Hand-over note: splice tray for a fibre network contractor

The customer fits out wall cabinets, rack shelves and outside closures. They need a fibre optic splice tray with a removable cover, 30,000 a year, to protect fusion splices and store the spare fibre.

**Work it does**
- Twelve splices in heat-shrink sleeves, 60 mm long and 2.4 to 3.0 mm across.
- Sleeves go in by fingertip with less than 10 N, without disturbing their neighbours, and stay put when the tray is turned over.
- Fibre is 250 or 900 micron. No bend under 30 mm radius; at least 1.2 m stored in two loops. Loops must stay down with the cover off.
- Up to four buffer tubes, 2 to 3 mm, come in at one end and are secured with 2.5 mm cable ties. A 20 N pull along a tube must not reach a splice.
- Splices visible with the cover on. The cover comes off by hand, 5 to 20 N at a corner.

**What it fits**
- Bay: 300 x 104 mm clear. Trays stack, so 9 mm high at most with the cover, ties not counted.
- A plain 6 mm pin on the tray's centre line, 145 mm from the end away from the tubes.
- An M6 or 1/4 inch stud, 12.5 mm nearer that end and 9.1 mm to the side. A hand nut, tightened to 1 N m, clamps the stack.

**Other limits**
- Minus 40 to plus 65 °C, with some condensation. The enclosure does the sealing.
- 140 g empty, with cover; the tray is handled while hanging on live tubes.
- Factory cost 4 euros, tooling apart.

Our shop has presses, lasers, press brakes, machining, injection moulding and assembly benches. Regular suppliers do plating, anodising, painting, extrusion, sheet plastics, rubber, die cutting and fasteners.

## Design

**Where the fibre wants to go**

The bend radius sets the plan. The bay is 104 mm wide, so loops lying against the sides can have a radius near 50 mm. The danger is the fibre that leaves a loop and turns into a splice. If it makes a half turn from one side into a sleeve on the centre line, its radius is only about 25 mm. So one group of twelve across the middle loses, and it would also sit on the stud and pin. I split the splices into two groups of six, one towards each side. The innermost sleeve then lies 15 mm from the centre line. With 98.3 mm between the inside faces of the tray, the half turn into it is (49 + 15) / 2 = 32 mm.

The sleeves lie lengthwise about a line 132.5 mm from the plain end, level with the stud. That leaves over 100 mm of floor beyond each sleeve end for the fibre to come round. A loop kept clear of the tie holes is about 278 mm long and 98 mm wide: 2 x 180 + π x 98 = 668 mm, so two loops store 1.3 m.

**One sheet, with its edges rolled over**

The base needs a floor, sides and something to hold the loops down. A moulded tray could do it, but a lip 260 mm long is an undercut. It needs moving cores, or windows in the floor where a fibre can catch. Separate lips riveted to a folded pan add pieces and cost. Instead I curl each edge of a single sheet up and back through 180 degrees into a flat lip.

Mass picks the metal. The base takes about 32 cm³ of 0.9 mm sheet. In aluminium that is 86 g; in steel, even at 0.6 mm, it is about 165 g and over the limit alone. I choose 5052-H32, which bends well, and clear anodise it against condensation.

The base is 298.5 x 100.1 x 6.35 mm. Every curl has an outside radius of 3.175 mm, so the inside radius is 2.275 mm, over twice the thickness. The side lips reach 8.5 mm in from the outside. A 25.5 mm notch beside the holders lets a fingernail reach the fibres, and two 6.5 mm notches take a pick. The long notch is centred on the holders, because an unbroken lip would pass a corner post of the near one at only 1 mm, which is tight for a 900 micron fibre. With the notch there the gap is 1.8 mm. A 44.5 mm lip holds the loops at the plain end; the tie end has one of 19 mm.

For the tubes there are sixteen 4 mm holes at the tie end, in two staggered rows. A tie goes down one hole, up the next and round the tube. The first row alone has pairs for four tubes; the second gives another tie or another position. Each corner also has two curled tabs, 5 mm wide, that can be pinched lightly over a tube.

A 20 N pull at the outermost tie hole acts about 45 mm to the side of the stud. The pin is 15.5 mm from the stud, so it sees 20 x 45 / 15.5 = 58 N. On 0.9 mm of sheet and a 6 mm pin that is 11 MPa, which is small.

At 30,000 a year the base suits a progressive die: pierce, notch, wipe the edges upright, then close them by cams over mandrels. That asks for one thickness, a relief beside each lip, and holes kept away from the bends. The blank lies across the strip so that the long curls cross the grain.

**Gripping a 2.4 and a 3.0 sleeve in the same slot**

Each group gets a holder with two combs of fingers. The throat is 1.7 mm, so a 3.0 mm sleeve pushes each finger aside by 0.65 mm. From plate to throat a finger is only 2.6 mm tall. Even at 0.9 mm thick throughout, its strain would be about 3 x 0.9 x 0.65 / (2 x 2.6²) = 13 %. A rigid plastic won't take that again and again, so the holder is TPU of 90 Shore A.

The slots are 4.2 mm apart. With a 2.3 mm seat, that leaves 1.9 mm between neighbouring seats. A finger shared there would be pushed against one sleeve as the next goes in, and two of 0.9 mm would have no room to bend. So I split each comb into two rows, one for the odd slots and one for the even. Each finger then serves one sleeve. Both holders come from the same mould.

**Carrying the nut past the fibres**

The hand nut pulls with about 1 / (0.2 x 0.006) = 830 N; I take 800 N. Without support it would bend the cover down towards the splices. A polycarbonate block round the stud carries the load to the floor and keeps the thread off the fibres. The pin hole and the near holder leave it little width: 11 mm gives 0.3 mm to the hole and 0.4 mm to the holder. Its land on the floor is about 64 mm², so it sees some 12 MPa.

Screws or rivets would put heads under the floor and add work. I stick the holders and the block down with bought double-sided film tape, 0.2 mm thick, set in 0.3 mm from the edges. A 0.25 mm fibre can't get under to the adhesive. The block's land bypasses the tape, so the nut doesn't squeeze it.

**A cover that uses the curls**

A hinge would need knuckles and a catch, and the bay leaves 3.9 mm over the base's width. A sliding cover would need its own length free and could drag on a raised fibre. I let the cover's long edges snap round the curled sides. The rims wrap 133 degrees, hook about 0.9 mm under, and end level with the tray's underside, so they don't spoil the stack.

Polycarbonate is clear and stays tough at -40 °C, where acrylic is brittle. A moulded cover needs a large tool with undercuts. A die-cut sheet, bent hot over one form and cooled on it, has the same section from end to end and suits the cost better.

The rims are formed 0.15 mm a side too close, and the top is their spring. Spreading them pulls the top down by an estimated 0.8 mm. A flat top could then touch the sleeves, so I form a crown 1.3 mm above the lips. The cover is 267 mm long and stops 12 mm short of the tie holes, leaving the tubes and ties open.

**Putting it together**

The holders are primed and the tape goes on the mouldings first. A jig on pins in both mounting holes sets the block on the base, then the holders. The cover is laid on, squared and pressed home.

**Against the brief**

- Bay: met. 298.5 mm long and 102.5 mm wide over the seated cover, in 300 x 104 mm.
- Height: met. 8.8 mm of the 9 mm allowed, even with the crown as formed; about 8.0 mm snapped on.
- Twelve sleeves: met. Press-in force is estimated at 2 to 5 N, against 10 N, and must be tested, as must holding upside down and leaving the neighbours undisturbed. A 2.4 mm sleeve should need about 0.3 N to slide, 60 times its weight.
- Bend radius: met with 250 micron fibre: 32 mm at the tightest half turn, and (49 - 2 + 15) / 2 = 31 mm on the inside of a full tray's bundle, some 2 mm wide, against 30 mm. A full tray of 900 micron makes a bundle some 8 mm wide; a fibre on its inside could turn at only 28 mm, so there it is missed. The question under Storage covers this too, and the turn is still to be tested.
- Storage: met with 250 micron fibre, 1.3 m against 1.2 m. The side lips and the plain end's lip hold the loops down. The middle of the turn at the tie end has no lip over it, and its last 12 mm lies outside the cover, so whether it stays down is to be tested. Missed for a full tray of 900 micron: 24 fibres pass twice, and 48 x 0.9² x 0.87 = 34 mm² even packed tight. Behind the near holder there is 8 x 4.55 = 36 mm², less the round of the curl, and fibres laid by hand don't pack tight. With twelve sleeves, the stud and the pin across the width I see no cheap cure, so I ask the customer whether six splices are enough in a tray of 900 micron. In the outer three slots of each holder they need half the room, 17 mm², and turn at (49 - 8 + 27.6) / 2 = 34 mm.
- Tubes: four tie positions, met. The grip of a tie at 20 N is to be tested.
- Stud and pin: met. 6.6 mm holes in the base and 8 mm in the cover pass the 6 mm pin and a stud of up to 6.35 mm. Whether the polycarbonate creeps under the nut at 65 °C is to be tested.
- Visible splices: met. The clear cover spans the sleeves, and the lips end outside them.
- Cover removal: estimated at 7 N, to be tested, above all hot and cold. Polycarbonate grows more than aluminium: at 65 °C about 0.09 of the 0.15 mm pinch is gone, and at -40 °C the pinch nearly doubles.
- Temperature and condensation: to be tested, including the tape.
- Mass: met, 133 g against 140 g. A base of 1 mm sheet would weigh 95 g and bring the tray to 143 g. A 1.0 mm cover would save 7 g of that, but stiffness goes with the cube of thickness, and the 7 N corner would drop to about 4 N. So I keep the cover at 1.2 mm and make the base of 0.9 mm sheet. Its floor is about a quarter less stiff than one of 1 mm, to be tried under a tube's pull.
- Cost: not costed, so the 4 euros are not shown; the pieces and the assembly must be priced before release. The one-piece base, the bent cover, the shared holder mould and the tape serve it.

Some weak spots remain. The cover's form must be held to 0.1 mm a side, or it slides freely or very stiffly. At 65 °C only 0.06 mm of pinch is left, so even then it can lose its pinch and slide: a closer form or more pinch has to be settled before release. Off the stud, only friction stops it sliding lengthwise, so a thumb may have to line it up with the stud. The central hole has no block and must never be clamped.

**Open points**

The customer's answer on 900 micron fibre holds up the release, as do the cover's pinch and the pricing. A yes changes no part; a no means a new layout, which the model that follows doesn't have.

design.py (build123d, millimetres) builds the pieces and their assembly, and ends with product, the parts list, where each made piece names the folder of its shop programs. Its other words: bodies: what moves as one, the first standing still; joins: how the copies of a body hold; joints: a tree, each at 0 in the pose drawn; after: joints that move first; loose: taken away before the rest moves; flexible: thin and springy; order: each copy with the way it comes from, and how far; show: about six seconds of the product at work; bends: pressed aside as the other moves; part_of: the larger machine; carries: the load of its use; yearly: how many are made in a year; spec: the ratings, loads, sizes and flows of such a product; turn: leaves its place by turning; tools: tool points with their payload.

FILE: design.py
from math import acos, asin, cos, degrees, radians, sin

from build123d import *


# Base; x runs from the plain end to the tie end
LENGTH, WIDTH, HEIGHT = 298.5, 100.1, 6.35
SHEET = 0.9
CURL = HEIGHT / 2  # outside radius of every turned edge
LIP_LENGTH, LIP_REACH, LIP_CORNER = 260, 8.5, 2.5
NOTCHES = [(50.5, 6.5), (132.5, 25.5), (209.5, 6.5)]  # middle, length; the long one is centred on the holders
NOTCH_DEPTH, INSIDE_CORNER = 4.5, 0.6
END_LIPS, END_REACH = (44.5, 19), 8  # lengths at the plain end and the tie end
RELIEF_WIDTH, RELIEF_DEPTH = 1.6, 0.8  # bend reliefs, and how far they pass the root
TAB_WIDTH, TAB_REACH, TAB_CORNER = 5, 6, 2  # pinched over buffer tubes of 2 to 3 mm
STEP_X, STEP_Y = 8, 6.35  # the step between the two tabs of a corner
SIDE_ROOT = WIDTH / 2 - CURL  # where the side lips and inner tabs leave the floor
TAB_ROOT = SIDE_ROOT - STEP_Y  # where the outer tabs leave it
LIP_START = (LENGTH - LIP_LENGTH) / 2
TIE_HOLE, TIE_PITCH, TIE_COUNT = 4, 6.35, 4  # for 2.5 mm cable ties
TIE_FIRST = 14  # from the centre line
TIE_ROWS = [(8, TIE_FIRST), (17.5, TIE_FIRST + TIE_PITCH / 2)]  # from the tie end, first hole
TIES = [(LENGTH - x, side * (y + i * TIE_PITCH)) for x, y in TIE_ROWS for side in (1, -1) for i in range(TIE_COUNT)]
STUD_HOLE = 6.6  # clearance for the enclosure's M6 or 1/4 inch stud

# Splice holder, of 90 Shore A, for heat-shrink sleeves 60 long and 2.4 to 3 across: a plate with a comb at each end
HOLDER_LENGTH, HOLDER_WIDTH, HOLDER_HEIGHT = 25.4, 26, 4.6
PLATE, BED, BED_LENGTH = 1, 1.6, 12  # the sleeves lie on the bed, above the fingers' roots
DRAFT = 1  # on both mouldings
SLOTS, SLOT_PITCH, COMB = 6, 4.2, 6
# A comb is two rows, one for the odd slots and one for the even, so that each finger serves one sleeve
ROW = 2.5
# A sleeve presses in with 2 to 5 N, also between two others; a 2.4 one then slides at 0.3 N, 60 times its weight
SEAT, THROAT, MOUTH = 2.3, 1.7, 2.6  # between two fingers
NECK_Z, THROAT_Z = 2.9, 3.6  # the fingers lean in between these heights
ROOT, FINGER, TIP = 1.35, 0.9, 0.5  # a finger only thins upward, so it strips from the mould unsqueezed
POST_ROOM = 1.55  # from an end slot's middle to the corner post

# Spacer block: guards the stud, and carries the cover under its hand nut
BLOCK_LENGTH, BLOCK_WIDTH, BLOCK_CORNER, BLOCK_EDGE = 35, 11, 2.5, 0.8
BLOCK_WALL, BLOCK_RIB, POCKET_CORNER = 2, 1.2, 0.6  # cored from below
BORE = 7  # stays clear of the floor's hole if the block is stuck 0.2 off
BOSS = BORE + 2.2
FOOT = 11  # length of the land that stands on the floor between the pads, and takes the nut's load

# Pads (length, width, corner) of double-sided film tape, set in, and too thin for a 0.25 fibre to reach
TAPE, TAPE_INSET, TAPE_CORNER = 0.2, 0.3, 1
HOLDER_PAD = (HOLDER_LENGTH - 2 * TAPE_INSET, HOLDER_WIDTH - 2 * TAPE_INSET, TAPE_CORNER)
BLOCK_PAD = ((BLOCK_LENGTH - FOOT) / 2 - 2 * TAPE_INSET, BLOCK_WIDTH - 2 * TAPE_INSET, BLOCK_CORNER - TAPE_INSET)
BLOCK_HEIGHT = HEIGHT - SHEET - TAPE  # from the pads to the level of the lips

SPLICE_X, FAR_Y = 132.5, 25.5
STUD_ROOM, FINGER_ROOM = 0.3, 0.4  # from the block to the central hole, and to the near holder
BLOCK_Y = -(STUD_HOLE + BLOCK_WIDTH) / 2 - STUD_ROOM
NEAR_Y = BLOCK_Y - (BLOCK_WIDTH + HOLDER_WIDTH) / 2 - FINGER_ROOM
# The offset hole, under the block, takes the stud and nut. The central one has no spacer and is not for
# clamping: it takes a plain pin that keeps the tray from swinging. Both pass the cover
STUDS = [(145, 0), (SPLICE_X, BLOCK_Y)]

# Cover, as formed, modelled over its seat: flush with the plain end, short of the tie holes
COVER_LENGTH, COVER_HOLE = 267, 8
COVER_SHEET = 1.2
RIM_ANGLE = 133  # each rim hooks 0.9 under its side curl, and both holds and leads in at 45 degrees
RIM_PINCH = 0.15  # each rim is formed this much too close, so that it keeps pressing
RIM_ROOT = SIDE_ROOT - RIM_PINCH
# The top is the rims' spring. Formed 1.3 high, it stays 0.5 above the lips when the pinch has drawn it down
CROWN_RADIUS, CROWN_ANGLE = 850, 3  # inside radius, and slope at each side
slope = radians(CROWN_ANGLE)
SHOULDER = (RIM_ROOT - (CROWN_RADIUS - CURL) * sin(slope)) / cos(slope)  # the flat between crown and rim
CROWN_Z = CURL - (CROWN_RADIUS - CURL) * cos(slope) + SHOULDER * sin(slope)  # the crown's centre

SKEW, PIVOT = 5, (-18, 141, CURL)
rim_edge = Pos(0, RIM_ROOT, CURL) * Rot(X=-CROWN_ANGLE - RIM_ANGLE) * Pos(Z=CURL + COVER_SHEET)
TILT = degrees(asin(HEIGHT / (2 * rim_edge.position.Y)))
turned = Rot(Z=SKEW) * Rot(X=-TILT)
SWING = 2 * degrees(acos(cos(radians(SKEW / 2)) * cos(radians(TILT / 2))))
SWING_AXIS = (turned.x_axis.direction - (1, 0, 0)).cross(turned.y_axis.direction - (0, 1, 0)).normalized()
swung = Pos(PIVOT) * turned * Pos(PIVOT).inverse()
SEATED = (swung * rim_edge).position.Z  # the lift at which the squared cover is home
LIFTED = 40  # clear of the tray


def turned_edge(length, reach, corner, notches=()):
    """An edge curled up and back into a flat lip; its root is the X axis and the lip points to -Y."""
    flat = reach - CURL
    with BuildPart() as edge:
        with BuildSketch(Plane.XZ):
            Rectangle(length, SHEET, align=(Align.CENTER, Align.MIN))
        revolve(axis=Axis((0, 0, CURL), (1, 0, 0)), revolution_arc=180)
        with BuildSketch(Plane.XY.offset(HEIGHT)) as lip:
            Rectangle(length, flat, align=(Align.CENTER, Align.MAX))
            for x, size in notches:
                with Locations((x - LENGTH / 2, -flat)):
                    RectangleRounded(size, 2 * NOTCH_DEPTH, INSIDE_CORNER, mode=Mode.SUBTRACT)
            fillet(lip.vertices().group_by(Axis.Y)[0], corner)
        extrude(amount=-SHEET)
    return edge.part


def make_base():
    side_lip = turned_edge(LIP_LENGTH, LIP_REACH, LIP_CORNER, NOTCHES)
    plain_lip, tie_lip = (turned_edge(size, END_REACH, LIP_CORNER) for size in END_LIPS)
    tab = turned_edge(TAB_WIDTH, TAB_REACH, TAB_CORNER)
    with BuildPart() as base:
        with BuildSketch():  # floor, with stepped corners and a relief beside every curl
            with Locations((LENGTH / 2, 0)):
                Rectangle(LENGTH, 2 * TAB_ROOT)
                Rectangle(LENGTH - 2 * STEP_X, 2 * SIDE_ROOT)
                for x0, x1, y in (TAB_WIDTH, STEP_X, TAB_ROOT), (STEP_X + TAB_WIDTH, LIP_START, SIDE_ROOT):
                    with GridLocations(LENGTH - x0 - x1, 2 * y, 2, 2):
                        RectangleRounded(x1 - x0, 2 * RELIEF_DEPTH, INSIDE_CORNER, mode=Mode.SUBTRACT)
            for x, size in zip((0, LENGTH), END_LIPS):
                with Locations((x, 0)):
                    Rectangle(2 * CURL, size, mode=Mode.SUBTRACT)
                    with GridLocations(0, size + RELIEF_WIDTH, 1, 2):
                        RectangleRounded(2 * (CURL + RELIEF_DEPTH), RELIEF_WIDTH, INSIDE_CORNER, mode=Mode.SUBTRACT)
        extrude(amount=SHEET)
        with Locations((LENGTH / 2, SIDE_ROOT)):
            add(side_lip)
            with GridLocations(LENGTH - 2 * STEP_X - TAB_WIDTH, 0, 2, 1):
                add(tab)
        with Locations((LENGTH / 2, TAB_ROOT)), GridLocations(LENGTH - TAB_WIDTH, 0, 2, 1):
            add(tab)
        mirror(about=Plane.XZ)
        add(Pos(CURL, 0) * Rot(Z=90) * plain_lip)
        add(Pos(LENGTH - CURL, 0) * Rot(Z=-90) * tie_lip)
        with Locations(TIES):
            Hole(TIE_HOLE / 2)
        with Locations(STUDS):
            Hole(STUD_HOLE / 2)
    return base.part


def make_cover():
    with BuildPart() as cover:
        with BuildSketch(Plane.XZ), Locations((0, CROWN_Z + CROWN_RADIUS)):
            Rectangle(COVER_LENGTH, COVER_SHEET, align=Align.MIN)
        revolve(axis=Axis((0, 0, CROWN_Z), (-1, 0, 0)), revolution_arc=CROWN_ANGLE)
        extrude(cover.faces().sort_by(Axis.Y)[-1], SHOULDER)
        revolve(cover.faces().sort_by(Axis.Y)[-1], Axis((0, RIM_ROOT, CURL), (-1, 0, 0)), RIM_ANGLE)
        mirror(about=Plane.XZ)
        with Locations(STUDS):
            Hole(COVER_HOLE / 2)
    return cover.part


def finger_row():
    """A pair of fingers at every other slot, and the post that completes the comb's far corner."""
    seat, throat, mouth = SEAT / 2, THROAT / 2, MOUTH / 2
    end_slot, edge = (SLOTS - 1) * SLOT_PITCH / 2, HOLDER_WIDTH / 2
    with BuildSketch() as pair:
        Polygon((seat, PLATE), (seat + ROOT, PLATE), (seat + FINGER, NECK_Z), (throat + FINGER, THROAT_Z),
                (mouth + TIP, HOLDER_HEIGHT), (mouth, HOLDER_HEIGHT), (throat, THROAT_Z), (seat, NECK_Z), align=None)
        mirror(about=Plane.YZ)
    with BuildPart() as row:
        with BuildSketch(Plane.XY.offset(PLATE)):
            Rectangle(ROW, HOLDER_WIDTH)
        extrude(amount=HOLDER_HEIGHT - PLATE, taper=DRAFT)
        with BuildSketch(Plane.YZ):
            with Locations((-SLOT_PITCH / 2, 0)), GridLocations(2 * SLOT_PITCH, 0, SLOTS // 2, 1):
                add(pair.sketch)
            post = end_slot + POST_ROOM
            Polygon((post, PLATE), (edge, PLATE), (post + TIP, HOLDER_HEIGHT), (post, HOLDER_HEIGHT), align=None)
        extrude(amount=ROW, both=True, mode=Mode.INTERSECT)
    return row.part


def make_holder():
    row = finger_row()
    outer = (HOLDER_LENGTH - ROW) / 2
    with BuildPart() as holder:
        with BuildSketch(Plane.XY.offset(PLATE)):
            Rectangle(HOLDER_LENGTH, HOLDER_WIDTH)
        extrude(amount=-PLATE, taper=-DRAFT)
        with BuildSketch(Plane.XY.offset(PLATE)):
            Rectangle(BED_LENGTH, HOLDER_WIDTH)
        extrude(amount=BED - PLATE, taper=DRAFT)
        with PolarLocations(0, 2), Locations((-outer, 0), (outer - COMB + ROW, 0)):
            add(row)
    return holder.part


def make_block():
    depth = BLOCK_HEIGHT - BLOCK_WALL
    with BuildPart() as block:
        with BuildSketch():
            RectangleRounded(BLOCK_LENGTH, BLOCK_WIDTH, BLOCK_CORNER)
        extrude(amount=BLOCK_HEIGHT, taper=DRAFT)
        fillet(block.edges().group_by(Axis.Z)[-1], BLOCK_EDGE)
        with BuildPart(mode=Mode.SUBTRACT) as pockets:  # four, between the boss and a lengthwise rib
            with BuildSketch():
                Rectangle(BLOCK_LENGTH - 2 * BLOCK_WALL, BLOCK_WIDTH - 2 * BLOCK_WALL)
                Rectangle(BLOCK_LENGTH, BLOCK_RIB, mode=Mode.SUBTRACT)
                Circle(BOSS / 2, mode=Mode.SUBTRACT)
            extrude(amount=depth, taper=DRAFT)
            fillet(pockets.edges().filter_by_position(Axis.Z, 0.1, depth), POCKET_CORNER)
        with BuildSketch():  # the foot
            add(block.faces().sort_by(Axis.Z)[0])
            Rectangle(FOOT, 2 * BLOCK_WIDTH, mode=Mode.INTERSECT)
        extrude(amount=-TAPE)
        with BuildSketch(Plane.XY.offset(BLOCK_HEIGHT)):  # the bore widens toward the floor
            Circle(BORE / 2)
        extrude(amount=-BLOCK_HEIGHT - TAPE, taper=-DRAFT, mode=Mode.SUBTRACT)
    return block.part


def tape(length, width, corner):
    with BuildPart() as pad:
        with BuildSketch():
            RectangleRounded(length, width, corner)
        extrude(amount=TAPE)
    return pad.part


def make_holder_pad():
    return tape(*HOLDER_PAD)


def make_block_pad():
    return tape(*BLOCK_PAD)


if __name__ == "__main__":
    holder, holder_pad, block_pad = make_holder(), make_holder_pad(), make_block_pad()
    pad_x = (BLOCK_LENGTH + FOOT) / 4
    assembly = Compound(children=[
        Location() * make_base(),  # Base-1
        *[Pos(SPLICE_X, y, SHEET) * holder_pad for y in (FAR_Y, NEAR_Y)],  # Holder pad
        *[Pos(SPLICE_X, y, SHEET + TAPE) * holder for y in (FAR_Y, NEAR_Y)],  # Splice holder
        *[Pos(SPLICE_X + x, BLOCK_Y, SHEET) * block_pad for x in (-pad_x, pad_x)],  # Block pad
        Pos(SPLICE_X, BLOCK_Y, SHEET + TAPE) * make_block(),  # Spacer block-1
        swung * Pos(Z=-SEATED) * make_cover(),  # Cover-1
    ])

UP, DOWN = [0, 0, 1], [0, 0, -1]
PADS = {"Spacer block-1": ["Block pad-1", "Block pad-2"],
        "Splice holder-1": ["Holder pad-1"], "Splice holder-2": ["Holder pad-2"]}
product = {
    "name": "Fibre optic splice tray",
    "yearly": 30000,
    "part_of": "fibre splice enclosure",
    "pieces": {
        "Base": {"folder": "base", "material": "aluminium 5052-H32", "finish": "aluminium"},
        "Cover": {"folder": "cover", "material": "PC", "finish": "clear", "flexible": True},
        "Splice holder": {"folder": "holder", "material": "TPU", "finish": "black plastic"},
        "Spacer block": {"folder": "block", "material": "PC", "finish": "black plastic"},
        # The pads are polyester film with acrylic adhesive on both faces
        "Holder pad": {"folder": "holder_pad", "material": "PET", "finish": "black plastic"},
        "Block pad": {"folder": "block_pad", "material": "PET", "finish": "black plastic"},
    },
    "bodies": {"tray": ["Base-1"], "cover": ["Cover-1"]},
    # The glue is the tape's own adhesive, on a primed face under the TPU holders
    "joins": [[pad, other, "glue"] for moulding in PADS for pad in PADS[moulding] for other in ("Base-1", moulding)],
    "joints": [{"name": "cover", "type": "turn-slide", "on": "tray", "moves": "cover", "loose": True,
                "at": PIVOT, "axis": UP, "about": tuple(SWING_AXIS),
                "range": {"slide": [0, LIFTED], "turn": [-SWING, 0]}, "after": {"cover.slide": LIFTED}}],
    "bends": [["Cover-1", "Base-1"]],  # the top bows, and the rims spread over the side curls and spring in under them
    "order": [
        # Each moulding gets its pads first. A jig on pins in both mounting holes then sets it on the floor within 0.1
        *[{"group": f"taped {moulding}", "steps": [{"put": [moulding]}, {"put": pads, "from": DOWN, "travel": 10}]}
          for moulding, pads in PADS.items()],
        {"put": ["Base-1"]},
        *[{"put": [f"@taped {moulding}"], "from": UP, "travel": 20} for moulding in PADS],
        {"put": ["Cover-1"], "from": UP, "travel": 20},
    ],
    "show": [
        {"move": {"cover.slide": LIFTED}, "seconds": 1.5},
        {"move": {"cover.turn": -SWING}, "seconds": 1.2},
        {"move": {"cover.slide": SEATED + HEIGHT}, "seconds": 1.5},
        {"move": {"cover.slide": SEATED}, "seconds": 1},
    ],
    "carries": [{"on": ["Spacer block-1"], "newtons": 800}],  # the stud's hand nut, at 1 N m
    "spec": {
        "size": [LENGTH, None, None], "grams": 133, "watts": 0,
        "mates": [],
        # In its enclosure the tray is held by that enclosure's stud and hand nut, which come off first
        "swap": {"pull": UP, "grip": "Base-1", "tools": False},
    },
}
